Hello,

We make pumps, filters and fittings for private pools, and our dealers keep asking for a cordless robotic pool cleaner. Owners want to drop it in, leave it alone and lift it out when the pool is clean. We plan 30,000 a year on our own assembly lines. We pay for the tooling ourselves, so please let left and right, front and rear share parts where they can. It will sell in the middle of the market: cost matters, but so do returns.

It should clean the floor, walls and steps of a pool of 12 x 6 m, up to 4 m deep, in one run of 3 hours, drawing 60 W on average. It must draw in 15 m³ of water an hour, hold 6.5 litres of debris and keep back sand down to 0.2 mm. Owners must be able to empty it without tools.

Dropped into the water, it has to sink by itself and settle the right way up. People will drag it over the pool's edge while it is still full of water, so the handle must take 200 N, pulled level or up to 30 degrees above level. A child's finger must not reach the pump's moving parts, even while the cleaner is open for emptying.

It must fit our carton and dealers' shelves: no more than 600 mm long, 420 mm wide and 260 mm high, and no more than 12 kg dry. It lives outdoors in sun and chlorinated water, at 5 to 40 °C, and must be sealed to IP68 at full depth.

It has to charge from the charger we already make, which gives 25.2 V and 2.5 A over two contacts for a pack of 21.6 V nominal.

Please send us a design with your reasoning, and tell us plainly where it falls short.

Regards,
Product management, pool equipment

The designer's answer:

## 216 square metres in three hours

The floor is 72 m² and the walls are up to 36 × 4 = 144 m². With brushes 231 mm wide, one pass in 180 minutes needs 5.2 m/min. I take 14.8 m/min on the floor and half of that on the walls, where drag costs grip. Three hours then sweep the area 1.7 times. One pass would not do, because a robot that steers by a few sensors overlaps its own path. One ultrasonic sensor looks ahead and one to the right.

At 4 m the water presses with 39 kPa. Running at 60 W for 3 hours takes 180 Wh. The wall is the hardest place, since friction alone must hold the robot's weight in water.

## A jet in the middle, a basket at each end

The pump blows out through the top and so presses the robot onto the wall. At 15 m³/h through a 55 mm duct the water leaves at 1.75 m/s, and the push is 4.17 kg/s × 1.75 m/s = 7.3 N.

One large basket with the pump 100 mm behind the middle would be simpler to empty. With axles 416 mm apart, though, the front rollers would get only 1.9 N of that push. With the pump in the middle each axle gets 3.65 N, so I use two equal baskets, each under its own lid.

Each basket is polypropylene moulded onto 180 µm polyester mesh. Its windows add up to about 49,000 mm², so water passes both baskets at only 43 mm/s. A basket holds about 149 cm² × 166 mm less 0.16 L for its inlet throat, or 2.3 L.

## One motor a side for two rollers

Four directly driven wheels would need two more gearmotors of about 0.65 kg each, and two more sealed shafts. Instead, a toothed TPU track with polyester cords links one drive wheel to a front and a rear half roller on each side.

The drive wheel has 20 teeth and the end wheels 25, so 60 rpm becomes 48. Rated torque of 2 N m at a radius of 25.5 mm pulls the track with 79 N. At the 98 mm foam rings that leaves 51 N a side. Climbing needs about 5 N for weight and at most 3 N for drag, plus the bending of the brushes, so grip gives out before the motors do.

The brush blades stand 3 mm over the foam rings and bend until the rings carry the robot. The tracks run 12.9 mm above a flat floor and are there for step edges.

The track turns through 67.5° round each idler. Moving an idler by 4 mm takes up 2 × 4 × sin 34° = 4.5 mm, so two eccentrics with a throw of 2 mm take up 9 mm.

Each pair of half rollers turns on a 12 mm rod of 316 stainless steel. If the full robot rests on the rollers' middles, 100 N on a span of 358 mm gives 9 N m and 53 MPa. An 8 mm rod would see 178 MPa and sag 2.5 mm.

## Three shafts out of one sealed box

Battery, board and all three motors share one box, which needs one long gasket. The two gearmotors are 82 mm long and leave 56 mm between them, where the 42 mm pump motor hangs with 7 mm free on each side.

The box is PBT with 30% glass, 4 mm thick. Away from the ports, a strip of wall spanning 66 mm sees about 8 MPa at full depth, even if its edges are free to turn. The 3 mm gasket is squeezed by 0.7 mm.

Each shaft leaves through a die-cast aluminium housing with a 6901 bearing and two lip seals. The housing also carries the motor's heat to the water. The track pulls 46 mm beyond the ball bearing's centre, so an acetal bush close behind the drive wheel takes that load.

## Moving 15 cubic metres an hour

The 53 mm impeller has a pitch of about 50 mm. At 3,000 rpm and without slip it would move 50 × 0.050 m/s through 2,050 mm², or 18 m³/h, so it may lose a sixth. I estimate 0.11 to 0.14 N m for it; the 45 W motor is rated at 0.13. If the sample takes more, it must get a stronger motor.

The outlet's slots are about 4 mm wide. Bars about 5 mm apart guard the duct's mouth when a basket is out.

## Heavy enough to sink, light enough to climb

Foam floats in the body and rollers bring the weight in water down to about 5 N. They put the centre of buoyancy an estimated 5.5 mm above the centre of mass. One millimetre between the two along the length tilts the robot by 10°, so I trim it on the first sample by the length of the rear rollers' floats.

## Lifting it out full

The handle is a hollow channel of PBT with 30% glass, in a grade made for the sun. Its grip has a 3.5 mm wall and an inner rib that runs between the two front bosses, with 4 mm coves. There are 36 mm for fingers under it. Two flaps in the floor and two in a sump under the tail drain the hull, also while it hangs by the handle.

## Tools for 30,000 a year

This volume pays for injection moulds. Pieces in the sun are mostly ASA; the chassis and side frames are ABS. Wheels and the bushes that carry load are acetal, which runs wet. Moulding asks for draft, even walls and coves inside. Where mould halves shut on each other, edges lean by 3.5°, which saves slides. Rubber parts are pressed, and flat foam is die-cut. Shafts are turned, and ground where bearing and seals sit. Left and right share frames, covers, tracks and wheels; front and rear share lids and baskets.

Motors, battery, sensors, connectors, bearings and seals are bought. The pack has six cells in series, 21.6 V and 9.3 Ah, or 201 Wh.

## Leads, assembly and service

Six keyed M8 sockets in the box's roof take the leads, and no cable crosses a turning joint. The panel and charge leads have slack, so they can be plugged in while the top lies beside the chassis.

The box is closed and leak-tested first, then lowered into the chassis. Side floats, leads, baskets and top follow, then the side frames, rods, rollers and tracks. Idlers go in last, through openings that the service covers close. Later tensioning needs only those covers off. The outlet grille comes off with two screws, which gives access to the impeller.

## Check against the brief

- **Size:** met, 520 × 380 × 226 mm over the unbent brushes against 600 × 420 × 260; 229 mm is specified as the height.
- **Dry mass:** met as drawn, at 10.3 kg against 12. The pieces add up to an estimated 9.6 kg; the longer body's share has yet to be added.
- **Floor in 3 hours:** speed is sufficient for one pass. Whether the steering misses spots in the 1.7 passes that slow climbing leaves is to be tested.
- **Walls:** probably missed without more foam, to be tested. With the jet alone, holding still needs a friction coefficient of 5 / 7.3 = 0.7, and climbing at full speed, with 3 N of drag, 8 / 7.3 = 1.1. So it climbs at half speed, with 0.8 N of drag, which still needs 5.8 / 7.3 = 0.8. Three hours then sweep floor and walls 1.7 times, not 2.8. If the sample really weighs 10.3 kg with no more foam, it will be up to 12 N heavy in water and probably won't climb. It must get foam until it weighs 3 N in water: 3.8 / 7.3 = 0.5. That takes 0.24 to 1.1 L, and where it goes has to be worked out, so that the robot stays level. Half a kilogram of sand in the baskets adds 3 N and would need 0.9, which probably fails as well. How much harder the jet must push, and whether 60 W allow that, has to be worked out, and climbing is to be tested with sand too.
- **Steps:** to be tested. A track that meets an edge gives by about 2.4 mm, until it bears on the side frame's beam and its underside is 15.3 mm up. The inlets' lips and the sprue between them therefore end 15.5 mm up; at 12 mm they would hang 0.9 mm below the tracks and could touch an edge first. The rubber strips beside them hang from studs of their own, as screw heads would reach lower still. Water runs in under the lips at about 0.5 m/s; whether that lifts coarse sand is to be tested too.
- **60 W and 3 hours:** to be tested. The pack gives 3.3 hours at 60 W, but the pump takes about 38 W at its shaft. Whether 22 W cover motor losses, tracks and electronics must be calculated, and also after how many charges the pack, of which 3 hours take 90% when new, falls short.
- **15 m³/h:** to be tested. With a motor wound for 24 V I would expect a tenth less on a half-empty pack, which may fall short. So the pump motor is wound for 3,000 rpm at 18 V, and its driver stands the third more current this takes.
- **6.5 L of debris:** missed, at about 4.6 L. The body must grow by some 60 mm to hold it, which at 580 mm still fits but lifts about 3 kg more water on the handle.
- **0.2 mm sand:** missed in detail. The mesh holds it, but each basket lid has three open 1.5 mm air vents, and the pump also draws some unfiltered water through the shell's four vents. All ten vents must become valves that let out air but no water, since wet mesh would hold the air in, and soft lips must close the 0.6 mm gaps beside the centre strip; how fast air then escapes, and whether the valves stay shut on a wall, is to be tested.
- **Emptying without tools:** met, by finger catches and lift-out baskets.
- **Sinking and settling upright:** to be tested. At 3 N in water, 0.3 L of trapped air is enough to keep it afloat.
- **Handle, 200 N:** to be tested. I estimate 34 MPa in the coves, and 39 MPa at 230 N, which allows for the longer body's water. Against 45 for ASA that would be too close, as a snapping grip can make its user fall. PBT with 30% glass breaks at about 130 MPa, or half of that where two streams of the melt meet. The test must go to 230 N.
- **Fingers:** not yet shown. Openings of about 5 mm at most stop the 5.6 mm probe for small children (IEC 61032) only if the duct's bars, whose lower ends are free, don't spread. If they do under the probe, a ring must join them.
- **IP68 at 4 m:** to be tested.
- **5 to 40 °C, sun and chlorine:** to be tested. At the pump's current, a driver with built-in bridges would reach up to 180 °C in 45 °C air, and its limit is 150. So the pump has separate MOSFETs of 10 milliohms, a tenth of the built-in ones, which lose about a tenth as much in conducting. The grip must not shed glass fibres as it weathers. Chassis and fascia also lie in the sun, and need UV-stabilised grades of ABS and PC-ABS. Chlorine can attack acetal, and the seal housings' aluminium where paint is damaged, so both must be aged in pool water.
- **Charger:** met for voltage and current, as 6 × 4.2 V = 25.2 V and the socket carries 5 A; 9.3 Ah at 2.5 A takes 3.7 hours plus the final taper. The fit of your plug in the socket is to be tested.
- **Shared parts:** met between left and right. Front and rear rollers differ in their brush mats and floats.
- **Cost and returns:** not costed, which must be done before moulds are ordered. The life of seals, tracks and brushes needs an endurance test.

## Not yet fit to climb or fill

The model that follows lacks four changes asked for above: more foam, a stronger jet, the longer body, and the valves with the soft lips. They hold up the moulds, and the handle's pull test holds up any release.

design.py (build123d, millimetres) builds the pieces and their assembly, and ends with product, the parts list, where each made piece names the folder of its shop programs. Its other words: bodies: what moves as one, the first standing still; joins: how the copies of a body hold; joints: a tree, each at 0 in the pose drawn; after: joints that move first; holds_by: the pair that keeps a setting, or hand, or load; stops: copies that meet at the end of a range; couples: gears, screws, belts and cables; rolls: how it runs on the floor; cables: drawn only; order: each copy with the way it comes from, and how far; show: about six seconds of the product at work; comes_out: pulls right out; along: threaded on before the wire is fixed; bends: pressed aside as the other moves; limbs: a latch, tab or flap that bends as part of its piece; yearly: how many are made in a year; spec: the ratings, loads, sizes and flows of such a product; drives: what moves each axis; tolerances: datums, sizes and fits that matter, by piece. Part 1 of 4:

FILE: design.py
"""Cordless tracked pool cleaner. The nose points to -x, the left side to -y; the drive axis stands over the origin."""

import math
from functools import cache

from build123d import *


# Outlines are lists of corners (x, y, radius).
WALL, DRAFT, SEAT_DRAFT = 2.5, 0.7, 0.6
SHUT_OFF = 3.5  # lean of the edges along which the halves of a mould shut on each other
COVE = 1.2  # radius of inside corners, about half a wall
SIDES = (-1, 1)

# Thread-forming screws for plastics, and their holes
SMALL, MEDIUM, LARGE = 2.2, 2.9, 3.5
PILOT = {SMALL: 1.7, MEDIUM: 2.3, LARGE: 2.8}
CLEAR = {SMALL: 2.7, MEDIUM: 3.4, LARGE: 4.1}
BOSS = {SMALL: 4.8, MEDIUM: 6.2, LARGE: 7.2}
WELL = 7.4  # takes the head of a large screw

# Body: half outlines from nose to tail
WAIST = [(-232, 0, 220), (-223, 91, 40), (-163, 140, 30), (174, 140, 26), (208, 109, 40), (225, 0, 300)]
DECK = [(-202, 0, 220), (-196, 64, 36), (-146, 112, 36), (154, 112, 24), (176, 86, 26), (183, 0, 300)]
TUB = [(-149, 0, 220), (-148, 106, 16), (-130, 126, 16), (130, 126, 16), (148, 106, 16), (149, 0, 300)]
SEAM_Z, TOP_Z, CROWN_R = 144, 214.5, 1650
SHOULDER_RUN = 28
SHOULDER = [(0, SEAM_Z, 0), (1, 173, 12), (SHOULDER_RUN, 208.5, 7), (48, 217, 0)]  # inset from the waist, height, radius
LAP = 3  # height of the chassis' tongue in the shell
RECESS_BACK, RECESS_HALF, RECESS_Z, RECESS_R = -167.5, 63, 167, 13
VENT_X, VENT_Y = 154, 90
CHASSIS_WALL, FLOOR_Z = 3.5, 18
FLOOR_COVE = 3
# height, share of the way from tub to waist, inset, lean of the wall from upright
FLARE = [(FLOOR_Z, 0, 6, 90), (20, 0, 3, 50), (25, 0, 1.5, 15), (99, 0, 0, 12), (107, 0.15, 0, 45), (123, 0.9, 0, 45), (130, 1, 0.5, 20), (SEAM_Z, 1, 0, 0)]
TOWER_X, TOWER_Y, TOWER_TOP, TOWER_D = 152, 114, 170, 12.4  # shell screws, which a driver reaches between tub and rollers
TOWERS = [(a * TOWER_X, b * TOWER_Y, TOWER_TOP) for a in SIDES for b in SIDES]
NOSE_POSTS, TAIL_POSTS = ([(x, s * 42, top) for s in SIDES] for x, top in ((-172, 153), (163, 165)))  # for the floats
POCKET_TAB = [(47, 135, 0), (130, 135, 0), (122.5, 156.5, 11), (54.5, 156.5, 6)]
POCKET_WELL = [(43, 104, 0), (133.5, 104, 0), (120, 153.5, 9), (57, 153.5, 4)]
POCKET = [(48, 123.5, 5), (128, 123.5, 14), (120, 153.5, 9), (57, 153.5, 4)]
POCKET_Y, SIDE_SENSOR = 129, (94, 138.5)
INLET_X, INLET_W, INLET_L, INLET_Z, THROAT_Z = 96, 25, 110, 15.5, 55.5  # the lips end above a track that a step edge presses onto its beam
SUMP, SUMP_Z = [(171, -66, 4), (212, -66, 4), (212, 66, 4), (171, 66, 4)], 109  # the lowest place when it hangs by its handle
DRAIN_L, DRAIN_W, DRAIN_STUDS = 54, 22, [(x, 16.5) for x in (-22, 0, 22)]
DRAINS = [Pos(97 * s, -104 * s, FLOOR_Z) * Rot(0, 0, 90 - 90 * s) for s in SIDES] + [Pos(188, 33 * s, SUMP_Z) * Rot(0, 0, -90) for s in SIDES]
GUIDE_X, GUIDE_STUDS = 62, (-60, -30, 0, 30, 60)

# Nose
FASCIA_Z0, FASCIA_Z1, FASCIA_END, FASCIA_PROUD, REVEAL = 132, 161, -165, 0.6, 2.5
NOSE_Z = 146.5
SENSOR_D, SENSOR_THREAD, SENSOR_X = 25, 16, -227
BAR_Y, BAR_L, BAR_W = 55, 50, 6
BAR_ANGLE = math.degrees(math.atan2(WAIST[1][0] - WAIST[0][0], WAIST[1][1]))
BAR_X = WAIST[0][0] + BAR_Y * math.tan(math.radians(BAR_ANGLE)) + 3.2  # seat behind the fascia
LAMP_LEAD, LAMP_LEAD_D = 15, 3
LUG_X, LUG_Y = -199, 92

# Handle: inner and outer top edge, from a wing to the middle of the grip
HANDLE = [((-15, 113.5, 210.5), (-15, 135.5, 181.5)), ((-60, 113.5, 210.5), (-60, 135.5, 181.5)), ((-110, 113.5, 210.5), (-110, 135.5, 181.5)),
          ((-143, 114, 211), (-147, 135, 183.5)), ((-163, 106, 211), (-173, 117, 197)), ((-184, 90, 212), (-198, 100, 202)),
          ((-200, 68, 213), (-218, 76, 210)), ((-205, 36, 213.5), (-224, 40, 211.5)), ((-207, 0, 213.5), (-226, 0, 211.5))]
GRIP_Z, GRIP_HALF, LIP_Z, GRIP_NOTCH = 203.5, 61, 210, (-221.5, 62.5)
# A wing's lower edge ends in a land of 1, seen here from the side, and its slanted end in a bevel along this line
WING_LAND = [(-20, 179, 0), (-134, 179, 20), (-152, 184.5, 20), (-176, 188.5, 0), (-190, 165, 0), (-18, 165, 0)]
WING_END = ((-92, 111.5, 211), (-34, 131.5, 186))
# Behind the front bosses the inner wall ends in a land too, seen from the side and from above
INNER_LAND = [(-183, 197.7, 0), (-174, 197.7, 20), (-156, 202.2, 10), (-150, 202.2, 0), (-150, 190, 0), (-183, 190, 0)]
INNER_LAND_PLAN = [(-182, 96, 0), (-160, 111, 0), (-151, 114.5, 0)]
HANDLE_SCREWS = [(x, s * y, foot) for x, y, foot in ((-189, 89, 190.5), (-100, 119, 187)) for s in SIDES]
HANDLE_PILOTS = (16.5, 16.5, 13.5, 13.5)
GRIP_BOSS, GRIP_COVE = 8.4, 4  # the front bosses carry the grip, whose inner wall and rib run down to them in coves
HANDLE_BOSSES = (GRIP_BOSS, GRIP_BOSS, BOSS[LARGE], BOSS[LARGE])
GRIP_WALL, GRIP_TAPER, SPINE_T, SPINE_Z = 3.5, (88, 102), 1.8, 194  # the grip's wall tapers to the wings' between these y, past the front bosses
SPINE = [(-217, 0, 300), (-214.5, 40, 100), (-207, 77, 25), (*HANDLE_SCREWS[1][:2], 0)]  # a rib along the grip's channel, from one front boss to the other

# Lids and centre strip
OPENING = [(-158.5, 0, 500), (-148.5, 104, 46), (148.5, 104, 46), (158.5, 0, 500)]
SEAM, LEDGE = 0.5, 3.5
STRIP_X, STRIP_JOG, JOG_Y0, JOG_Y1, LID_GAP = 41, 49, 35, 44, 1.5
STRIP_LIP, LIP_H = 0.9, 0.8  # narrows that gap, through which the pump would draw water past the baskets
HINGE_X, HINGE_Z, HINGE_D, SADDLE_Y, LID_OPEN = 26.5, 205, 5, 89, 96
ARMS_Y, ARM_W, ARM_R, ARM_BACK, ARM_NOTCH, STOP_Z = (72, 78.5, 85), 3, 23.5, 5.7, 1.3, 209.7
LID_RIB_Y, LID_RIBS_X = 42, (60, 116)
SHELF_Z, SHELF, SHELF_X = 199.5, 3.2, (HINGE_X - 5, HINGE_X + 14)
STRIP_SCREWS = [(a * 36, b * 95) for a in SIDES for b in SIDES]
CATCH_NOTCH = [(143, -20, 4), (160, -31, 0), (160, 31, 0), (143, 20, 4)]
PAD_Z = 211
CATCH_SCREWS, CATCH_Z, CATCH_FOOT = [(124, 0), (135, 0)], 205, 2.5
SPRING_X, SPRING_Z, SPRING_T, SPRING_W, CATCH_TRAVEL = 150, 185, 2, 20, 7.5  # the middle of the spring's bow
KEEPER_X, KEEPER_Z, KEEPER_W, BARB = 156.5, 201, 18, 1.1
DISH_Z, DISH_D, DISH_W, DISH_L = 208, 65, 39, 138
OUTLET_D, OUTLET_Z, VANE_PITCH = 60, 219.5, 11.5
GRILLE_SCREWS, GRILLE_Z, GRILLE_EAR, COLLAR_Z = [(0, s * 24.6) for s in SIDES], 207, 2, 198
SOCKET_Y, CAP_D, CAP_Z, TETHER_Y = 49, 27, 220.5, 87
DISPLAY_Y, DISPLAY_D, DISPLAY_Z, RING_D = -50, 35, 211.5, 13
RING_PEG_D, RING_PEG_END = 0.9, -3.2
LIGHT_HOLE_D, LIGHT_HOLES = 1, 16  # under the ring, which is welded to the land on both sides of them
BUTTON_Y, BUTTON_D, LAMP_AT, LAMP_D = -86, 19, (13, -93), 3.6
POD = [(-19, -98, 4), (19, -98, 4), (19, -32, 4), (-19, -32, 4)]
POD_Z0, POD_Z1, POD_WALL, PANEL_Z = 189.5, 204.5, 1.8, 195.5
POD_SCREWS, PANEL_SCREWS, POD_STOPS = ([(s * x, y) for s in SIDES] for x, y in ((28, -62), (12, -73), (15, -36)))
POD_EAR, POT_D, POT_H, LEAD_D = 3, 6.4, 2.6, 3.5
BOARD, SWITCH_H, SWITCH_GAP, BUTTON_NECK = 1.6, 3.8, 1, 15  # 4 m of water press the button in by 0.45

# Running gear. Side pieces are drawn with y up and z the distance from the robot's middle.
AXLE_X, AXLE_Z, DRIVE_Z = 208, 49, 112
IDLER_X, IDLER_Z, IDLER_D, POST_D = 67.5, 98, 49, 10
# Each idler runs on an eccentric, which is set in twelve steps on the spline of its post. The two take up 9 of the track's length
ECCENTRIC_D, THROW, ECCENTRIC_SET, SPLINE_TEETH, SPLINE_L = 19, 2, -30, 12, 4
PITCH, WHEEL_TEETH, DRIVE_TEETH = 8, 25, 20
BAND, RIB, TOOTH = 2.6, 3, 2.4
PLY_T, PLY_W, SHROUD_GAP = 0.6, 17, 0.8
TRACK_IN, TRACK_OUT = 151, 171
FLANGE_D, WHEEL_OUT, KEY_AF, KEY_R = 76, 174, 21, 1.5
FOAM_D, FOAM_IN, FOAM_OUT = 98, 116.5, 147.5
CORE_D, CORE_WALL, CORE_IN, CORE_OUT, CORE_RIB_W, CORE_RIB_H = 70, 2.4, 5, 148, 2, 1.6
GATE_SUNK = 0.6  # the core's rib that has the gate is so much lower, which keeps the scar off the mat
SLEEVE_D, FOAM_BORE = 68.5, 66.5  # bores of the mats and foam rings, which are stretched onto the core
ROD_D, ROD_END, BUSH_D, BUSH_L, WASHER = 12, 182, 16, 12, 1.2
PLUG_FACE = WASHER / 2 + 1.2
BRUSH_D, BRUSH_W, BRUSH_ROWS, BLADE_SLANT, MAT_IN = 104, 114, 18, 23, 1.5  # the blades stand 3 over the foam rings, and scrub as they bend on the floor
REAR_BRUSH_W = 76
FRAME_IN, FRAME_OUT, FRAME_FOOT, POST_TOP = 145, 148, 23, 175.5
BEAM_OUT, BEAM_TOP, BEAM_FOOT, BEAM_RIBS = 168, 60, 116, (-106, -65, 0, 65, 106)
FRAME_X, SPIGOT, COVER_POST_D, CUP = 120, 1.5, 16, 2
END_PLAY = 0.7  # cups and pin holes that lie far apart are longer by this, for the scatter of two mouldings
FRAME_SCREWS = [(s * FRAME_X, z) for s in SIDES for z in (38, 92)]
ROOF_Z, ROOF_SLOPE, ROOF_R, ROOF_END, ARCH_Z, ARCH_SLOPE = 173, 0.48, 72, 158, 63, 0.17
COVER_OUT, COVER_CROWN_R, COVER_WALL = 190, 10000, 3.2
COVER_ROWS = [(FRAME_OUT, 0, 0, 21), (179, 0.8, 0.6, 20.3), (183, 1, 9, 16), (190.5, 4.5, 26, 6)]  # level, inset above and below, radius of the tips
COVER_SCREWS = [(-135, 56), (135, 56)]
SERVICE = [(0, 164, 50), (-102, 115, 10), (-102, 74, 14), (-86, 57, 10), (0, 71, 200), (86, 57, 10), (102, 74, 14), (102, 115, 10)]
SERVICE_SCREWS = [(-IDLER_X, IDLER_Z), (IDLER_X, IDLER_Z), (0, 75)]
VENTS = [(k - 1.5) * 13.6 for k in range(4)]
SERVICE_GAP = 0.4
HOOK_Z, HOOK_LEVEL, HOOK_W = 158.5, 178, 6.4  # where the service cover snaps in
FUNNEL_D, FUNNEL_FLOOR, HUB_D = 47, 179, 14

# Sealed box and pump
BOX_X, BOX_Y, BOX_WALL, BOX_FLANGE = 33, 106, 4, 4.4
BOX_COVE = BOX_WALL / 2
BOX_Z0, BOX_JOINT, BOX_Z1 = 22, 74, 147
BOX_SCREWS = [(s * 42.5, y) for s in SIDES for y in (-104, -52, 0, 52, 104)]
BOX_MOUNTS, MOUNT_PIN = [(a * 42.5, b * 78) for a in SIDES for b in SIDES], 6
CORD, GROOVE_W, GROOVE_DEPTH = 3, 4, 2.3
PORT_D, PORT_SEAT, PORT_SCREWS, PORT_PLATE = 55.6, 6, 49, 64
MOTOR_Y, MOTOR_D, MOTOR_FLANGE_D, MOTOR_FLANGE, MOTOR_PCD = 110, 42, 55, 3, 48
GEARMOTOR_L, PUMP_MOTOR_L = 82, 57
SHAFT_D, SHAFT_FLAT, SHAFT_IN, SHAFT_OUT, COLLAR_D, SHAFT_KEY = 8, 7, -9, 62, 14, 21
STUB_PLAY = 0.15  # the shaft floats in the gearmotor's socket, which so takes torque only
SHAFT_FLATS, END_CHAMFER = (-0.5, SHAFT_OUT - SHAFT_KEY - 0.5), 0.5
KEY_TIP = 5.8  # across the two flats for the drive wheel, which taper as its cored bore does
BEARING_AT, BEARING_W, BEARING_BORE, BEARING_SEAT = 2, 6, 12, 23.99  # 6901 in a seat 24 M7
SEALS_AT, SEAL_W, JOURNAL_D, SEAL_SEAT, HOUSING_NOSE = (10.5, 15.5), 5, 10, 18, 24  # lip seals 10 x 18 x 5 (ISO 6194) in a seat 18 H8
JOURNAL_END, PUMP_JOURNAL_END, RAMP, SHAFT_BUSH_D = 37.5, 21.5, 20, 15
M3, M4 = (3, 0.5, 2.5, 5.8, 6.6), (4, 0.7, 3.3, 11, 14)  # thread, pitch, drill, depths of tap and drill
# M8 sockets (IEC 61076-2-104) in the roof of the box, and the way that each angled plug points
SOCKETS = {"left lamp": (-15, -88, 205), "right lamp": (-15, 88, 155), "nose sensor": (-15, -64, 225), "side sensor": (15, 88, 20), "panel": (15, -64, 270), "charge": (15, 64, 180)}
SOCKET_THREAD, SOCKET_NOSE, SOCKET_GROOVE, PLUG_Z, PLUG_ARM = 11, 9.5, 1.5, 20, 24
VALVE_AT = (15, -88)
DUCT_SCREWS, DUCT_Z, DUCT_D, DUCT_TOP = [(a * 22, b * 40) for a in SIDES for b in SIDES], 170, 55, COLLAR_Z - 0.8
GUARD_BARS, GUARD_Z = 30, 160
IMPELLER_Z, IMPELLER_D, IMPELLER_HUB_H, IMPELLER_BLADES, PUMP_SHAFT = 172, 53, 22, 4, 41
BLADE_RISES = (7, 9, 9)  # from edge to edge of a blade at its root, middle and tip
PACK_W, PACK_L, PACK_H, PAD, PAD_SQUEEZE = 57, 197, 41, 2, 1
CUSHION_SIZE, SIDE_CUSHION, END_CUSHION = 30, 6, 10
PACK_Z = BOX_Z0 + BOX_WALL + PAD
DECK_Z = PACK_Z + PACK_H + PAD
DECK_SCREWS = [(a * 22, b * 103) for a in SIDES for b in SIDES]
# Ribs in the box hold the deck down on the battery, by a rail on each side of the board
RAIL_X, RAIL_T, RAIL_L, RAIL_Z = 31.3, 1.8, 180, 82
HOLD_DOWN_X, HOLD_DOWN_T, HOLD_DOWN_PITCH = 29.5, 1.8, 70
MAIN_W, MAIN_L, MAIN_Z, MAIN_HOLE = 60, 180, 79, 3.2
PLUGS = {"left lamp": (-24, -70), "panel": (24, -60), "nose sensor": (-24, -55), "right lamp": (-24, 56), "charge": (24, 56), "side sensor": (24, 72),
         "left motor": (-24, -33), "right motor": (-24, 30), "pump": (24, 12), "pump halls": (24, 28), "battery": (-24, 72), "thermistor": (6, 85)}
MAIN_SCREWS = [(a * 25.5, y) for a in SIDES for y in (-85.5, 0, 85.5)]

# Baskets and floats
BASKET = [(52.5, -97, 8), (142, -97, 40), (142, 97, 40), (52.5, 97, 8)]
BASKET_Z0, BASKET_Z1, BASKET_WALL, BASKET_THROAT, BASKET_DRAFT = 26, 194, 2.2, 59, 0.8
BASKET_TOP, BASKET_PLAY, INLET_GASKET, MESH_T = BASKET_Z1 + 2, 0.7, 6, 0.2
BASKET_BANDS = ((34, 80), (86, 134), (140, 186))
CLASP_X, CLASP_W, CLASP_T, CLASP_Z, CLASP_END, CLASP_BARB = 81, 24, 1.4, 180, 171, 14
FLAP_STUDS, STUD_D = [(INLET_X - 18, y) for y in (-45, 0, 45)], 3.4
FLAP, FLAP_T = [(INLET_X + dx, s * (INLET_L / 2 + 5), 6) for dx, s in ((-24, -1), (17, -1), (17, 1), (-24, 1))], 1.5
FLOAT_Z, FLOAT_TOPS = 128, (162, 178)
NOSE_FLOAT_Z, TAIL_FLOAT_TOP, SIDE_RIDGE, SIDE_RIDGE_TOP = 121, 202, (-55, 142), 190
ROLLER_FLOAT_L, REAR_FLOAT_L = 120, 70
SIDE_FLOAT_W, SIDE_FLOAT_ARCH, SIDE_FLOAT_CLEAR, TIES = 21, (-40, 138), 158.5, (-120, -64)

LEFT = Plane.XZ.location
RIGHT = Rot(0, 0, 180) * LEFT


# Outlines and drafted features


def outline(corners, level=0.0, closed=True):
    """A wire through corners (x, y, radius), at that height."""
    points, runs = [Vector(x, y, level) for x, y, _ in corners], []
    for k, (point, (_, _, radius)) in enumerate(zip(points, corners)):
        if not radius:
            runs.append((point, point, point))
            continue
        back, on = (points[k - 1] - point).normalized(), (points[(k + 1) % len(points)] - point).normalized()
        half = math.acos(back.dot(on)) / 2
        reach = radius / math.tan(half)
        runs.append((point + back * reach, point + (back + on).normalized() * (radius / math.sin(half) - radius), point + on * reach))
    edges = []
    for run, after in zip(runs, runs[1:] + runs[:1]):
        if run[0] is not run[2]:
            edges.append(Edge.make_three_point_arc(*run))
        if closed or after is not runs[0]:
            edges.append(Edge.make_line(run[2], after[0]))
    return Wire(edges)


def inset(corners, by):
    """The same outline, smaller all round (larger, if by is negative)."""
    points = [complex(x, y) for x, y, _ in corners]
    hand = math.copysign(1, sum((a.conjugate() * b).imag for a, b in zip(points, points[1:] + points[:1])))
    moved = []
    for k, (point, (_, _, radius)) in enumerate(zip(points, corners)):
        a, b = ((v / abs(v)) for v in (point - points[k - 1], points[(k + 1) % len(points)] - point))
        turn = a.conjugate() * b
        point += 1j * hand * (a + b) * by / (1 + turn.real)
        moved.append((point.real, point.imag, radius and max(radius - by * math.copysign(1, hand * turn.imag), 0.2)))
    return moved


def oblong(x0, x1, y0, y1, radius=0):
    return [(x0, y0, radius), (x1, y0, radius), (x1, y1, radius), (x0, y1, radius)]


def centred(width, length, radius=0):
    return oblong(-width / 2, width / 2, -length / 2, length / 2, radius)


def slot(length, width):
    return centred(length, width, 0.48 * width)


def hexagon(flats, radius=0):
    return [(flats / math.sqrt(3) * math.cos(k * math.pi / 3), flats / math.sqrt(3) * math.sin(k * math.pi / 3), radius) for k in range(6)]


def both_sides(half):
    """A whole outline from the half that lies on +y."""
    return half + [(x, -y, r) for x, y, r in half[::-1] if y]


def blend(a, b, share):
    return [tuple(u + (v - u) * share for u, v in zip(p, q)) for p, q in zip(a, b)]


def tan(degrees):
    return math.tan(math.radians(degrees))


def heading(angle):
    return complex(math.cos(angle), math.sin(angle))


def round_tip(solid, root, tip, radius):
    return solid.fillet(radius, solid.edges().group_by(Axis.Z)[-1 if tip > root else 0]) if radius else solid


def cove(part, radius=COVE):
    """Rounds the inside corners in which the last feature meets the part."""
    fillet(part.edges(Select.NEW), radius)


class Pad(BasePartObject):
    """A rib, wall or pocket between two levels. It has its outline at the tip, and widens toward the root by its draft. edge: a radius round the tip."""

    def __init__(self, corners, root, tip, draft=DRAFT, mode=Mode.ADD, edge=0):
        if draft:
            solid = Solid.make_loft([outline(inset(corners, -abs(tip - root) * tan(draft)), root), outline(corners, tip)], ruled=True)
        else:
            solid = Solid.extrude(Face(outline(corners, root)), (0, 0, tip - root))
        super().__init__(round_tip(solid, root, tip, edge), mode=mode)


class Boss(BasePartObject):
    """A round boss or cored hole between two levels, d across at the tip."""

    def __init__(self, d, root, tip, draft=DRAFT, mode=Mode.ADD, edge=0):
        plane, height = Plane((0, 0, root), (1, 0, 0), (0, 0, math.copysign(1, tip - root))), abs(tip - root)
        solid = Solid.make_cone(d / 2 + height * tan(draft), d / 2, height, plane) if draft else Solid.make_cylinder(d / 2, height, plane)
        super().__init__(round_tip(solid, root, tip, edge), mode=mode)


class Bore(Boss):
    """A plain hole between two levels."""

    def __init__(self, d, a, b, mode=Mode.SUBTRACT):
        super().__init__(d, a, b, 0, mode)


class Pilot(Boss):
    """A cored hole for a thread-forming screw; it has its size at 5 from the mouth."""

    def __init__(self, screw, mouth, end, mode=Mode.SUBTRACT):
        super().__init__(PILOT[screw] - 2 * (abs(end - mouth) - 5) * tan(SEAT_DRAFT), mouth, end, SEAT_DRAFT, mode)


class Turned(BasePartObject):
    """A section of points (radius, height) or (radius, height, corner radius), revolved about z."""

    def __init__(self, section, mode=Mode.ADD):
        face = Plane.XZ * Face(outline([(*p, 0)[:3] for p in section]))
        super().__init__(Solid.revolve(face, 360, Axis.Z), mode=mode)


class Across(BasePartObject):
    """A side view (x, z, radius), extruded from y0 to y1."""

    def __init__(self, corners, y0, y1, mode=Mode.ADD):
        super().__init__(Solid.extrude(Plane.XZ.offset(-y0) * Face(outline(corners)), (0, y1 - y0, 0)), mode=mode)


class Drawn(BasePartObject):
    """A side view (x, z, radius) that reaches so far to both sides of y = 0, and is drafted both ways from there."""

    def __init__(self, corners, half, mode=Mode.ADD):
        tip = inset(corners, half * tan(SEAT_DRAFT))
        super().__init__(lofted([(tip, -half), (corners, 0), (tip, half)]).moved(LEFT), mode=mode)


def footed(d, floor, tip, radius=COVE):
    """A round boss, d across at the tip, with a cove where it stands on a flat floor."""
    r, sunk = d / 2 + (tip - floor) * tan(DRAFT), floor - 0.5
    with BuildPart() as boss:
        Turned([(0, sunk), (r + radius + 0.05, sunk), (r + radius + 0.05, floor), (r, floor, radius), (d / 2, tip), (0, tip)])
    return boss.part


def crown(below=0.0):
    """All that lies under the top's crown, or under a level so far below it."""
    half, edge = 160, TOP_Z - CROWN_R + math.sqrt((CROWN_R - below) ** 2 - 160 ** 2)
    with BuildPart() as solid:
        with BuildSketch(Plane.YZ):
            with BuildLine():
                ThreePointArc((-half, edge), (0, TOP_Z - below), (half, edge))
                Polyline((half, edge), (half, 100), (-half, 100), (-half, edge))
            make_face()
        extrude(amount=260, both=True)
    return solid.part


def crown_z(y):
    return TOP_Z - y * y / (2 * CROWN_R)


def lofted(sections, ruled=True):
    return Solid.make_loft([outline(corners, level) for corners, level in sections], ruled=ruled)


# Body


@cache
def shell_form(wall=0.0):
    """The upper shell as one solid, or the room so far inside it."""
    profile, sections = outline(SHOULDER, closed=False), []
    for k in range(23):
        point, way = profile.position_at(k / 22), profile.tangent_at(k / 22)
        past = (point.X - SHOULDER_RUN + math.hypot(point.X - SHOULDER_RUN, 3)) / 2 - 0.08
        plan = both_sides(blend(WAIST, DECK, (point.X - past) / SHOULDER_RUN))
        sections.append((inset(plan, past + wall * way.Y), point.Y - wall * way.X - (k == 0 and bool(wall))))
    return lofted(sections, ruled=False) & crown(wall)


@cache
def hand_recess(more=0.0):
    with BuildPart() as recess:
        Pad(inset(both_sides([(RECESS_BACK, RECESS_HALF, 0), (-270, RECESS_HALF + 12, 0)]), -more), 240, RECESS_Z - more, 6)
        fillet(recess.edges().filter_by(lambda e: e.center().X > -260 and e.center().Z < 235), RECESS_R + more)
    return recess.part


def fascia_window(less=0.0):
    """The notch in shell and chassis that the fascia fills, seen from the side."""
    return inset([(-240, FASCIA_Z0 + 0.8, 0), (FASCIA_END - 0.7, FASCIA_Z0, 5), (FASCIA_END, SEAM_Z, 0), (FASCIA_END - 1, FASCIA_Z1, 5), (-240, FASCIA_Z1 - 0.8, 0)], less)


def corner_vents():
    """Four slots with chamfered mouths."""
    with BuildPart() as vents:
        with Locations(*[Pos(a * VENT_X, b * VENT_Y) * Rot(0, 0, a * b * 45) for a in SIDES for b in SIDES]):
            Pad(slot(9.5, 3), TOP_Z + 1, 207.5, 3)
            Pad(slot(9.5, 3), TOP_Z + 1, crown_z(VENT_Y) - 1.6, 40)
    return vents.part


@cache
def shell_room(wall=WALL):
    """What lies inside the shell's wall, or inside a part of its thickness."""
    with BuildPart() as rebate:
        Pad(inset(both_sides(OPENING), -wall), 220, 200)
        add(crown(WALL + wall), mode=Mode.SUBTRACT)
    with BuildPart() as wells:
        for (x, y, foot), d in zip(HANDLE_SCREWS, HANDLE_BOSSES):
            with Locations((x, y)):
                Boss(d + 2 * wall, TOP_Z, foot - wall)
    with BuildPart() as room:
        add(shell_form(wall))
        add([hand_recess(wall), rebate.part, wells.part], mode=Mode.SUBTRACT)
    return room.part


@cache
def make_shell():
    opening = both_sides(OPENING)
    with BuildPart() as bosses:
        for x, y, top in TOWERS:
            with Locations((x, y)):
                Boss(BOSS[LARGE], TOP_Z, top)
                Pilot(LARGE, top, top + 34)
    with BuildPart() as room:
        add(shell_room())
        add(bosses.part, mode=Mode.SUBTRACT)
    with BuildPart() as seat:
        Pad(inset(opening, -SEAM), 200, 220, 0)
        add(crown(WALL), mode=Mode.SUBTRACT)
        Pad(inset(opening, LEDGE), 200, 220, 0)
        Pad(centred(2 * KEEPER_X + 0.6, 60), 220, 200, 0)
    with BuildPart() as openings:
        add([fascia_notch(FASCIA_Z1 + 5), corner_vents()])
        Across(inset(POCKET_TAB, -0.3), -150, 150)
        Pad(inset(both_sides(WAIST), 1.35), SEAM_Z - 2, SEAM_Z + LAP + 0.3)
        for (x, y, foot), d in zip(HANDLE_SCREWS, HANDLE_BOSSES):
            with Locations((x, y)):
                Boss(d + 0.4, TOP_Z + 1, foot)
                Bore(CLEAR[LARGE], foot, foot - WALL - 1, Mode.ADD)
    with BuildPart() as keepers:  # for the lid catches
        with PolarLocations(0, 2):
            Across([(KEEPER_X, KEEPER_Z, 0), (KEEPER_X + 1.9, KEEPER_Z, 0), (KEEPER_X + 2.4, 210.5, 0), (KEEPER_X + 0.25, 210.5, 0)], -KEEPER_W, KEEPER_W)
        Pad(centred(2 * KEEPER_X + 10, KEEPER_W), TOP_Z, KEEPER_Z, SHUT_OFF, Mode.INTERSECT)
    with BuildPart() as shell:
        add(shell_form())
        add(room.part, mode=Mode.SUBTRACT)
        add([hand_recess(), seat.part, openings.part], mode=Mode.SUBTRACT)
        add([keepers.part, *[hinge_shelf(a, b) for a in SIDES for b in SIDES]])
    return shell.part


def hinge_shelf(a, b):
    """A shelf under the strip, with a saddle for a lid's pin"""
    inner, top = OPENING[1][1] - LEDGE, crown_z(OPENING[1][1]) - WALL - 0.3
    flipped = lambda corners: [(a * x, b * y, r) for x, y, r in corners]
    with BuildPart() as shelf:
        with BuildSketch(Plane.YZ.offset(a * HINGE_X)):
            Polygon(*[(b * y, z) for y, z in ((inner - 0.3, SHELF_Z - SHELF), (inner + 2, SHELF_Z - SHELF), (inner + 2.4, top), (inner, top))][::b], align=None)
        extrude(amount=20, both=True)
        Pad(flipped(oblong(*SHELF_X, SADDLE_Y, inner + 5)), TOP_Z, SHELF_Z - SHELF, SHUT_OFF, Mode.INTERSECT)
        Pad(flipped(oblong(*SHELF_X, SADDLE_Y - 1.5, inner + 1)), SHELF_Z - SHELF, SHELF_Z, 0)
        Pad(flipped(oblong(HINGE_X - 4.6, HINGE_X + 4.6, SADDLE_Y - 1.2, SADDLE_Y + 1.2)), SHELF_Z, HINGE_Z + 3)
        r = HINGE_D / 2 + 0.2
        Across([(a * HINGE_X - r, HINGE_Z - r, r - 0.1), (a * HINGE_X + r, HINGE_Z - r, r - 0.1), (a * HINGE_X + r + 0.1, 212, 0), (a * HINGE_X - r - 0.1, 212, 0)], b * (SADDLE_Y - 2), b * (SADDLE_Y + 2), Mode.SUBTRACT)
        with Locations((a * STRIP_SCREWS[-1][0], b * STRIP_SCREWS[-1][1])):
            Bore(CLEAR[MEDIUM], SHELF_Z, SHELF_Z - SHELF)
    return shelf.part


@cache
def chassis_form(wall=0.0):
    """The chassis as one solid, or the room so far inside it."""
    sections = []
    for z, share, by, lean in FLARE:
        across, up = wall * math.cos(math.radians(lean)), wall * math.sin(math.radians(lean))
        sections.append((inset(both_sides(blend(TUB, WAIST, share)), by + across), z + up))
    if not wall:  # a cove where the flare leaves the tub
        hull = lofted(sections)
        return hull.fillet(FLOOR_COVE, hull.edges().filter_by_position(Axis.Z, FLARE[3][0] - 0.1, FLARE[3][0] + 0.1))
    under, knuckle, over = sections[5:]  # the inside corner under the waist is eased
    eased = [(blend(knuckle[0], plan, 0.2), knuckle[1] + (z - knuckle[1]) * 0.2) for plan, z in (under, over)]
    room = lofted([(inset(sections[2][0], 0.1), FLOOR_Z + wall), *sections[3:6], *eased, over, (inset(both_sides(WAIST), wall - 0.6), SEAM_Z + 45)])
    return round_tip(room, SEAM_Z, FLOOR_Z, FLOOR_COVE)


def shaft_channel(half):
    return [(-half, DRIVE_Z - half - 1, half - 1), (half, DRIVE_Z - half - 1, half - 1), (half + 1, SEAM_Z + 21, 0), (-half - 1, SEAM_Z + 21, 0)]


INLETS = [(s * INLET_X, 0) for s in SIDES]
GUIDES = [(s * GUIDE_X, y) for s in SIDES for y in GUIDE_STUDS]
SIDE_Y, TUB_Y, FLOOR_TOP = WAIST[2][1], TUB[2][1], FLOOR_Z + CHASSIS_WALL


def shaft_way(more=0.0):
    """The channels down which the drive shafts and their seals are lowered"""
    with BuildPart() as way:
        Pad(centred(25 + 2 * more, 2 * (SIDE_Y - 4.4 + more), 2), SEAM_Z + 10, DRIVE_Z - 12.5 - more)
    return way.part


def chassis_room():
    """The room inside the chassis. The towers and the floats' posts stand in it on coves"""
    with BuildPart() as room:
        add(chassis_form(CHASSIS_WALL))
        for places, turn in ((TOWERS, 0), (NOSE_POSTS + TAIL_POSTS, 180)):
            for x, y, top in places:
                with Locations(Pos(x, y) * Rot(0, 0, turn)):
                    Boss(TOWER_D, 98, top, mode=Mode.SUBTRACT)
                cove(room, CHASSIS_WALL / 2)
    return room.part


def chassis_posts():
    """What stands up inside the chassis"""
    low, high, rib = 40, 50, 0.7
    with BuildPart() as guides:  # ribs that lead a basket down onto its inlet
        with GridLocations(0, 90, 1, 2):
            Pad(oblong(43, TUB[-1][0], -rib, rib), FLOOR_Z, high, SEAT_DRAFT)
        Pad(oblong(64 - rib, 64 + rib, -TUB_Y, TUB_Y), FLOOR_Z, high, SEAT_DRAFT)
        add(lofted([(basket_at(FLOOR_Z, -BASKET_PLAY), FLOOR_Z), (basket_at(low, -BASKET_PLAY), low), (inset(BASKET, -3), high)]), mode=Mode.SUBTRACT)
    with BuildPart() as posts:
        Pad(both_sides(TUB), FLOOR_Z, FLOOR_TOP, 0)
        with Locations(*INLETS):
            Pad(centred(INLET_W + 4, INLET_L + 4, 6), FLOOR_Z + 1, THROAT_Z)
        cove(posts)
        with Locations(*INLETS):
            with GridLocations(0, 134, 1, 2):  # a full basket settles on these
                Pad(centred(64, 1.8), FLOOR_Z, BASKET_Z0 - BASKET_PLAY)
        with Locations(*BOX_MOUNTS):
            add(footed(8.6, FLOOR_TOP, BOX_JOINT - BOX_FLANGE))
            Turned([(0, BOX_JOINT - BOX_FLANGE), (MOUNT_PIN / 2, BOX_JOINT - BOX_FLANGE), (MOUNT_PIN / 2 - 0.03, BOX_JOINT - 1.9), (MOUNT_PIN / 2 - 0.5, BOX_JOINT - 1.2), (0, BOX_JOINT - 1.2)])
        with PolarLocations(0, 2):
            add(guides.part)
        with GridLocations(0, 2 * LUG_Y, 1, 2):  # lugs for the fascia
            Pad(oblong(LUG_X + 0.1, LUG_X + 2.4, -6, 6), 110, NOSE_Z + 5, 0.5)
    return posts.part


def sump(wall=0.0):
    """The sump under the tail, or the room so far inside it"""
    with BuildPart() as form:
        Pad(inset([(x, y, r + COVE) for x, y, r in SUMP], wall), 131, SUMP_Z + wall, 1.5, edge=COVE)
    return form.part


def chassis_wells():
    """What is cored into the chassis from below"""
    with BuildPart() as wells:
        for x, y, top in TOWERS + NOSE_POSTS + TAIL_POSTS:
            with Locations((x, y)):
                Boss(WELL, 95, top - CHASSIS_WALL, edge=COVE * (top < TOWER_TOP))
        with Locations(*[at[:2] for at in TOWERS]):
            Boss(CLEAR[LARGE], TOWER_TOP - CHASSIS_WALL, TOWER_TOP)
        with Locations(*BOX_MOUNTS):
            Boss(4.6, FLOOR_Z, 51.5)
        with Locations(*INLETS):
            Pad(centred(INLET_W - 1, INLET_L - 1, 4), INLET_Z, THROAT_Z)
        with Locations(*GUIDES):
            Boss(4.2, FLOOR_Z, FLOOR_TOP)
        with Locations(*DRAINS):
            with GridLocations(DRAIN_L / 2 + 1, 0, 2, 1):
                Pad(centred(DRAIN_L / 2 - 1.2, DRAIN_W, 2), 0, CHASSIS_WALL, 1.5)
            with Locations(*DRAIN_STUDS):
                Boss(4.2, 0, CHASSIS_WALL)
    return wells.part


def chassis_side_holes():
    with BuildPart() as holes:
        add([side_pocket(s) for s in SIDES])
        with Locations(LEFT * Pos(*SIDE_SENSOR)):
            Bore(SENSOR_THREAD + 0.5, -POCKET_Y, -POCKET_Y + 4.5, Mode.ADD)
        with Locations(LEFT, RIGHT):
            with Locations(*FRAME_SCREWS):
                Pilot(LARGE, FRAME_IN + SPIGOT, TUB_Y + 1, Mode.ADD)
    return holes.part


@cache
def make_chassis():
    with BuildPart() as pads:
        with Locations(LEFT, RIGHT):
            Pad(oblong(-16, 16, DRIVE_Z - 16, SEAM_Z - 0.5, 1), TUB_Y - 2, SIDE_Y)
            for x in (-58, 58):
                Pad(oblong(x - 0.9, x + 0.9, 40, 120), TUB_Y - 2, TUB_Y + 7)
            with Locations(*FRAME_SCREWS):
                Boss(BOSS[LARGE], TUB_Y - 2, FRAME_IN + SPIGOT)
        with Locations(LEFT * Pos(-FRAME_X, 0), RIGHT * Pos(FRAME_X, 0)):  # gussets under the nose's flare
            Pad(oblong(-0.9, 0.9, 100, 124), TUB_Y - 2, SIDE_Y - 2.5)
        add(sump())
        Boss(4, FLOOR_TOP, INLET_Z)  # sprue
        Pad(inset(both_sides(WAIST), 1.65), SEAM_Z - 1, SEAM_Z + LAP)
        with Locations(*[at[:2] for at in TOWERS + NOSE_POSTS + TAIL_POSTS]):  # stock above the seam, from which the room leaves towers and posts
            Boss(TOWER_D + 1, SEAM_Z, TOWER_TOP + 1)
    with BuildPart() as inside:
        add(chassis_posts())
        add(chassis_form(CHASSIS_WALL / 2), mode=Mode.INTERSECT)
    with BuildPart() as slots:
        add([fascia_notch(FASCIA_Z0 - 5), chassis_wells(), chassis_side_holes()])
        with Locations(LEFT, RIGHT):
            Pad(shaft_channel(SHAFT_BUSH_D / 2 + 0.7), SIDE_Y - 6, SIDE_Y + 3, 0)
        with Locations(*BOX_MOUNTS):
            Pilot(LARGE, BOX_JOINT - 1.2, 54, Mode.ADD)
        with Locations(*[Plane.YZ.offset(LUG_X).location * Pos(s * LUG_Y, NOSE_Z) for s in SIDES]):
            Pad([(-1.7, -1.7, 1.6), (1.7, -1.7, 1.6), (1.8, 6, 0), (-1.8, 6, 0)], -1, 4, 0)
    with BuildPart() as chassis:
        add(chassis_form())
        with Locations(*INLETS):
            Pad(centred(INLET_W + 5, INLET_L + 5, 7), FLOOR_TOP, INLET_Z, 3)
        cove(chassis)
        with Locations(LEFT, RIGHT):
            with GridLocations(2 * FRAME_X, 0, 2, 1):  # the side frame bears on these webs
                Pad(oblong(-1, 1, 30, 101), TUB_Y - 2, FRAME_IN)
        cove(chassis, 1)
        add(pads.part)
        add([chassis_room(), shaft_way(), sump(CHASSIS_WALL)], mode=Mode.SUBTRACT)
        add([inside.part, *[pocket_block(s) for s in SIDES]])
        add(slots.part, mode=Mode.SUBTRACT)
    return chassis.part


def fascia_notch(root):
    """The fascia's window, through the outer wall only, and the reveal round its ends, whose floor is drafted from that height."""
    low, high, end = FASCIA_Z0 - REVEAL, FASCIA_Z1 + REVEAL, FASCIA_END + REVEAL
    with BuildPart() as reveal:
        Across([(-222, FASCIA_Z0 + 1, 0), (-200, low, 0), (end - 0.8, low, 7), (end, SEAM_Z, 0), (end - 1.1, high, 7), (-200, high, 0), (-222, FASCIA_Z1 - 1, 0)], -150, 150)
        Pad(inset(both_sides(WAIST), 1.55), root, SEAM_Z + math.copysign(4, SEAM_Z - root), mode=Mode.SUBTRACT)
    with BuildPart() as notch:
        Across(fascia_window(), -150, 150)
        add(reveal.part)
        with Locations(FORWARD):
            Bore(SENSOR_D + 4.2, 220, 239, Mode.ADD)
        Pad(inset(both_sides(WAIST), 4.5), 120, 170, 0, Mode.SUBTRACT)
    return notch.part


def side_pocket(side):
    """The pocket in a side, and the hollow under its floor."""
    back, mouth = -side * POCKET_Y, -side * (SIDE_Y + 1)
    with BuildPart() as pocket:
        with Locations(LEFT):
            Pad(inset(POCKET_WELL, 0.3), mouth, back, 1.5)
            Pad(inset(POCKET, -2), back, mouth, 1.5, Mode.SUBTRACT)
            fillet(pocket.edges().filter_by(lambda e: abs(e.center().Y) < POCKET_Y + 0.01), COVE)
            Pad(inset(POCKET, 0.7), mouth, back, 3, edge=COVE)
    return pocket.part


def pocket_block(side):
    """The chassis rises into the shell behind each side pocket."""
    top, back = POCKET_TAB[2][1] + 1, POCKET_Y - 3
    with BuildPart() as block:
        Across(inset(POCKET_WELL, -2.6), side * 120, side * 150)
        Across(POCKET_TAB, side * (SIDE_Y - 3), side * 150)
        with BuildSketch(Plane.YZ):
            Polygon(*[(side * y, z) for y, z in ((back - 0.6, 102), (back, 102), (back + 2, 108), (SIDE_Y - 3, 123), (SIDE_Y - 1, 130), (SIDE_Y - 0.1, SEAM_Z), (SIDE_Y - 0.5, top), (back + 0.2, top))][::side], align=None)
        extrude(amount=140, mode=Mode.INTERSECT)
    return block.part


def handle_form(wall=0.0, first=0, thicker=0.0):
    """The handle's band with long skirts, or the channel so far inside it. The grip's wall may be thicker than the wings'."""
    rows = [(Vector(a), Vector(b)) for a, b in HANDLE[first:]]
    rows += [tuple(Vector(p.X, -p.Y, p.Z) for p in row) for row in rows[-2::-1]]
    for _ in range(2):
        cut = [tuple(p + (q - p) * t for p, q in zip(a, b)) for a, b in zip(rows, rows[1:]) for t in (0.25, 0.75)]
        rows = [rows[0], *cut, rows[-1]] if _ else cut
    sections = []
    for inner, outer in rows:
        way = Vector(outer.X - inner.X, outer.Y - inner.Y)
        width, foot = way.length, 160 - wall
        section = [(-2.5, foot, 0), (width + 2, foot, 0), (width, outer.Z, 2), (width / 2 + 0.4, (inner.Z + outer.Z) / 2 + 0.9, 25), (0, inner.Z, 1.2)]
        if wall:
            share = min(max((GRIP_TAPER[1] - abs(inner.Y)) / (GRIP_TAPER[1] - GRIP_TAPER[0]), 0), 1)
            section = [(u, foot if k < 2 else v, r) for k, (u, v, r) in enumerate(inset(section, wall + share * thicker))]
        sections.append(Plane((inner.X, inner.Y, 0), way, way.cross(Vector(0, 0, 1))) * outline(section))
    return Solid.make_loft(sections)


def under_grip(more=0.0):
    with BuildPart() as room:
        with BuildSketch(Plane.YZ.offset(-140)):
            half = [(133, 150), (131, 183 + more), (100, 196.5 + more), (GRIP_HALF + 9, GRIP_Z + more)]
            Polygon(*half, *[(-y, z) for y, z in half[::-1]], align=None)
        extrude(amount=-110)
    return room.part


LIP = both_sides([(-229.5, 0, 300), (-224, GRIP_HALF, 3), (-210, GRIP_HALF + 1, 0), (-214, 0, 0)])
WINGS = both_sides([(WING_END[0][0], 0, 0), (*WING_END[0][:2], 0), (*WING_END[1][:2], 3), (-41, 138, 0), (-41, 146, 0), (-240, 146, 0)])


def grip_notches(wall=0.0):
    """A notch at each end of the grip's lip, with or without the wall behind it."""
    with BuildPart() as notches:
        with Locations(*[(GRIP_NOTCH[0], s * GRIP_NOTCH[1]) for s in SIDES]):
            Boss(6 + 2 * wall, TOP_Z, GRIP_Z - 3, 3)
    return notches.part


def wing_bevels():
    top, point = map(Vector, WING_END)
    with BuildPart() as bevels:
        with BuildSketch(Plane(top, (point - top).cross(Vector(0, 0, -1)), point - top)):
            Polygon((-1, -1), (4, 4), (-1, 4), align=None)
        extrude(amount=(point - top).length)
        mirror(about=Plane.XZ)
    return bevels.part

@cache
def make_handle():
    with BuildPart() as channel:
        add(handle_form(WALL, 3, GRIP_WALL - WALL))
        Pad(inset(LIP, WALL), GRIP_Z - 2, LIP_Z - 2.2, 3)
        with GridLocations(0, 26, 1, 5):
            Pad(oblong(-235, -190, -0.7, 0.7), 220, GRIP_Z - 1, mode=Mode.SUBTRACT)
        ahead, behind = (inset(both_sides(SPINE), s * SPINE_T / 2)[:len(SPINE)] for s in SIDES)
        Pad(both_sides(ahead + behind[::-1]), 220, SPINE_Z, mode=Mode.SUBTRACT)
        add(grip_notches(2), mode=Mode.SUBTRACT)
    with BuildPart() as bosses:
        for (x, y, foot), d in zip(HANDLE_SCREWS, HANDLE_BOSSES):
            with Locations((x, y)):
                Boss(d, TOP_Z, foot)
        add(handle_form(0.1), mode=Mode.INTERSECT)
    with BuildPart() as underside:
        add(under_grip())
        with Locations(*[at[:2] for at in HANDLE_SCREWS[:2]]):
            Bore(GRIP_BOSS, SEAM_Z, TOP_Z)
        fillet(underside.edges(Select.NEW).group_by(Axis.Z)[-1], GRIP_COVE)
    with BuildPart() as land:
        Across(INNER_LAND, -150, 150)
        Pad(both_sides(INNER_LAND_PLAN), SEAM_Z, TOP_Z, 0, Mode.INTERSECT)
    with BuildPart() as handle:
        add(handle_form())
        Pad(WINGS, 150, 225, 0, Mode.INTERSECT)
        Pad(LIP, GRIP_Z - 1, LIP_Z, 1.5)
        add([channel.part, grip_notches()], mode=Mode.SUBTRACT)
        add(shell_form(-0.2), mode=Mode.SUBTRACT)
        add(underside.part, mode=Mode.SUBTRACT)
        Across(WING_LAND, -150, 150, Mode.SUBTRACT)
        add([wing_bevels(), land.part], mode=Mode.SUBTRACT)
        add(bosses.part)
        for (x, y, foot), depth in zip(HANDLE_SCREWS, HANDLE_PILOTS):
            with Locations((x, y)):
                Pilot(LARGE, foot, foot + depth)
    return handle.part


def bar_place(side):
    """A light bar's seat, its z pointing forward."""
    return Pos(BAR_X, side * BAR_Y, NOSE_Z + 1) * Rot(0, 0, -90 - side * BAR_ANGLE) * Rot(90, 0, 0)


FORWARD = Pos(0, 0, NOSE_Z) * Rot(0, 0, -90) * Rot(90, 0, 0)  # z is the distance ahead of the origin
SENSOR_WELL = centred(45, 19, 9)


@cache
def make_fascia():
    with BuildPart() as room:
        Pad(inset(both_sides(WAIST), WALL - FASCIA_PROUD), FASCIA_Z0, FASCIA_Z1, 0)
        with Locations(FORWARD):  # screw bosses
            with GridLocations(2 * LUG_Y, 0, 2, 1):
                Boss(BOSS[MEDIUM], 225, -LUG_X, mode=Mode.SUBTRACT)
                Pilot(MEDIUM, -LUG_X, -LUG_X + 16, Mode.ADD)
    with BuildPart() as fascia:
        Pad(inset(both_sides(WAIST), -FASCIA_PROUD), FASCIA_Z0, FASCIA_Z1, 0)
        add(room.part, mode=Mode.SUBTRACT)
        Across(fascia_window(0.3), -150, 150, Mode.INTERSECT)
        with Locations(FORWARD):
            Pad(inset(SENSOR_WELL, -2.2), -SENSOR_X + 2.2, -SENSOR_X - 2.2, 8)
            Boss(SENSOR_D + 3.3, -SENSOR_X + 3.6, -SENSOR_X - 2.2)
            Pad(SENSOR_WELL, -SENSOR_X + 5, -SENSOR_X, 20, Mode.SUBTRACT)
            Boss(SENSOR_D + 0.4, -SENSOR_X + 5, -SENSOR_X, mode=Mode.SUBTRACT)
            Bore(SENSOR_THREAD + 0.5, -SENSOR_X, -SENSOR_X - 3)
            with GridLocations(36, 0, 2, 1):
                Bore(2.5, -SENSOR_X, -SENSOR_X - 3)
        with Locations(*[bar_place(s) for s in SIDES]):
            Pad(centred(BAR_L + 5, BAR_W + 7, 2), 2.2, 0, 12)
            Pad(slot(BAR_L + 0.8, BAR_W + 0.4), -1, 6, 0, Mode.SUBTRACT)
    return fascia.part


BAR_BOX, LAMP_BOARD = centred(BAR_L + 4, 13, 2), centred(BAR_L + 0.4, 9.6, 0.8)


@cache
def make_light_bar():
    with BuildPart() as bar:
        Pad(BAR_BOX, -10, 0)
        Pad(slot(BAR_L - 0.1, BAR_W - 0.1), 0, 4.8)
        fillet(bar.edges().group_by(Axis.Z)[-1], 1)
        Pad(inset(BAR_BOX, 1.5), -10, -4.5, mode=Mode.SUBTRACT)
        Pad(centred(BAR_L - 3, 9, 0.5), -4.5, -1.5, mode=Mode.SUBTRACT)
        Pad(slot(BAR_L - 3.4, BAR_W - 3), -1.5, 3.2, mode=Mode.SUBTRACT)
    return bar.part


@cache
def make_lamp_board():
    with BuildPart() as board:
        Pad(LAMP_BOARD, 0, BOARD, 0)
    return board.part


@cache
def make_potting():
    with BuildPart() as resin:
        Pad(inset(BAR_BOX, 1.5), -9.6, -4.5)
        Pad(LAMP_BOARD, -4.5 - BOARD, -4.5, 0, Mode.SUBTRACT)
        with Locations((LAMP_LEAD, 0)):
            Bore(LAMP_LEAD_D, -10, 0)
    return resin.part


# Lids and centre strip


def strip_edge(gap=0.0):
    near, far = STRIP_X + gap, STRIP_JOG + gap
    return [(near, -120, 0), (near, -JOG_Y1 - gap / 2, 4), (far, -JOG_Y0 - gap / 2, 4), (far, JOG_Y0 + gap / 2, 4), (near, JOG_Y1 + gap / 2, 4), (near, 120, 0)]


def swan_neck():
    """A blade of a lid's hinge, seen from the side. When the lid is open, its leg lies against the underside of the strip."""
    x, z, r, near = HINGE_X, HINGE_Z, HINGE_D / 2, STRIP_X + LID_GAP - HINGE_X
    stop = complex(STRIP_X - ARM_NOTCH - x, STOP_Z - z) * heading(-math.radians(LID_OPEN))
    knee, top = r + (stop - r) * 1.14, crown_z(ARMS_Y[0]) - WALL + 0.6
    bow = near - (top - z) * tan(SHUT_OFF)
    with BuildSketch(Plane.XZ) as blade:
        with BuildLine():
            Polyline((x + bow, z), (x + near, top), (x + 62, top), (x + 62, z + 3), (x + ARM_R - 0.6, z - 5))
            RadiusArc((x + ARM_R - 0.6, z - 5), (x - ARM_BACK + 0.3, z - ARM_R + 0.4), ARM_R)
            Line((x - ARM_BACK + 0.3, z - ARM_R + 0.4), (x - ARM_BACK, z))
            ThreePointArc((x - ARM_BACK, z), (x - 1, z + r + 0.4), (x + r, z))
            Line((x + r, z), (x + knee.real, z + knee.imag))
            RadiusArc((x + knee.real, z + knee.imag), (x + bow, z), -bow)
        make_face()
    return blade.sketch


def hinge_arm(y):
    with BuildPart() as arm:
        extrude(swan_neck(), amount=ARM_W, both=True)
        Pad(centred(200, ARM_W), TOP_Z, HINGE_Z - ARM_R - 0.5, mode=Mode.INTERSECT)
    return arm.part.moved(Pos(0, y))


@cache
def make_lid():
    with BuildPart() as ribs:  # the two deep ones hold the basket down on its gasket
        with GridLocations(0, 2 * LID_RIB_Y, 1, 2):
            Pad(oblong(BASKET[0][0], BASKET[1][0], -0.6, 0.6), TOP_Z, BASKET_TOP, SEAT_DRAFT)
        for x in LID_RIBS_X:
            Pad(oblong(x - 0.6, x + 0.6, -ARMS_Y[0], ARMS_Y[0]), TOP_Z, HINGE_Z + 0.5)
        add(crown(1), mode=Mode.INTERSECT)
    with BuildPart() as lid:
        Pad(both_sides(OPENING), 200, 220, 0)
        Pad([*strip_edge(LID_GAP), (170, 120, 0), (170, -120, 0)], 200, 220, 0, Mode.INTERSECT)
        add(crown(), mode=Mode.INTERSECT)
        add(crown(WALL), mode=Mode.SUBTRACT)
        Pad(CATCH_NOTCH, 200, 220, 0, Mode.SUBTRACT)
        # hinge arms, each three tied by their pin and a web
        add([ribs.part, *[hinge_arm(s * y) for s in SIDES for y in ARMS_Y]])
        for s in SIDES:
            with Locations(LEFT * Pos(HINGE_X, HINGE_Z)):
                Bore(HINGE_D - 0.1, s * ARMS_Y[0], s * (SADDLE_Y + 2.5), Mode.ADD)
            Pad(oblong(HINGE_X - 3.8, HINGE_X - 1.6, s * ARMS_Y[0], s * ARMS_Y[-1]), HINGE_Z, HINGE_Z - ARM_R + 1.5)
        with Locations(*CATCH_SCREWS):
            Boss(BOSS[MEDIUM], TOP_Z - 1, CATCH_Z)
            Pilot(MEDIUM, CATCH_Z, TOP_Z - 1.8)
    return lid.part


@cache
def make_catch():
    """A finger pushes the pad toward the hinge. A pull on the lid turns the barb further under its keeper."""
    near, foot, under, barb = CATCH_NOTCH[0][0], CATCH_SCREWS[0][0] - 5, CATCH_Z - CATCH_FOOT, KEEPER_Z - 0.5
    end = KEEPER_X - 1.3
    r, floor = end - SPRING_X, PAD_Z - 3.2
    root, bottom = SPRING_X - r, SPRING_Z - r
    with BuildPart() as pad:
        Drawn(oblong(root + SPRING_T + 1.4, KEEPER_X - 0.2, PAD_Z - 2, PAD_Z), 27.5)
        Pad(inset(CATCH_NOTCH, 0.5), PAD_Z - 3, PAD_Z + 1, 0, Mode.INTERSECT)
        Drawn(oblong(root + SPRING_T + 1.4, SPRING_X + 0.4, PAD_Z - 1, PAD_Z + 2.2, 0.6), 16)
    with BuildPart() as catch:
        add(pad.part)
        # foot, bowed spring, barb, and a baffle that closes the notch
        Drawn([(foot, CATCH_Z, 0), (foot, under, 0), (root, under, 1.5), (root, bottom, r - 0.4), (end, bottom, r - 0.4), (end, PAD_Z - 1, 0), (end - SPRING_T, PAD_Z - 1, 0),
               (end - SPRING_T, bottom + SPRING_T, r - SPRING_T - 0.4), (root + SPRING_T, bottom + SPRING_T, r - SPRING_T - 0.4), (root + SPRING_T, floor - 1, 0), (root, floor - 1, 0), (root, CATCH_Z, 0)], SPRING_W / 2)
        Drawn([(end - 1, barb, 0), (end - 1, barb - 6, 0), (end, barb - 6, 0), (KEEPER_X + BARB, barb - 0.7, 0), (KEEPER_X + BARB, barb, 0)], 7)
        Drawn([(root + SPRING_T, floor, 0), (near - 0.4, floor, 0), (near - 0.4, PAD_Z + 0.6, 0), (near - 2.2, PAD_Z + 0.6, 0), (near - 2.2, floor - 1.8, 1), (root + SPRING_T, floor - 1.8, 0)], 22)
        with Locations(*CATCH_SCREWS):
            Bore(CLEAR[MEDIUM], under, CATCH_Z)
    return catch.part


def dish(more=0.0):
    """The hollow in the strip, or its underside."""
    r, half, lean = DISH_D / 2, DISH_W / 2, 40
    reach = r / math.cos(math.radians(lean))
    side = [(half, DISH_L / 2, half - 0.5), (half, (reach - half) / tan(lean), 22)]
    with BuildPart() as hollow:
        Pad(inset(both_sides([(reach, 0, r), *side[::-1], *[(-x, y, radius) for x, y, radius in side], (-reach, 0, r)]), -more / 2), 217, DISH_Z - more, 38, edge=COVE + more)
    return hollow.part
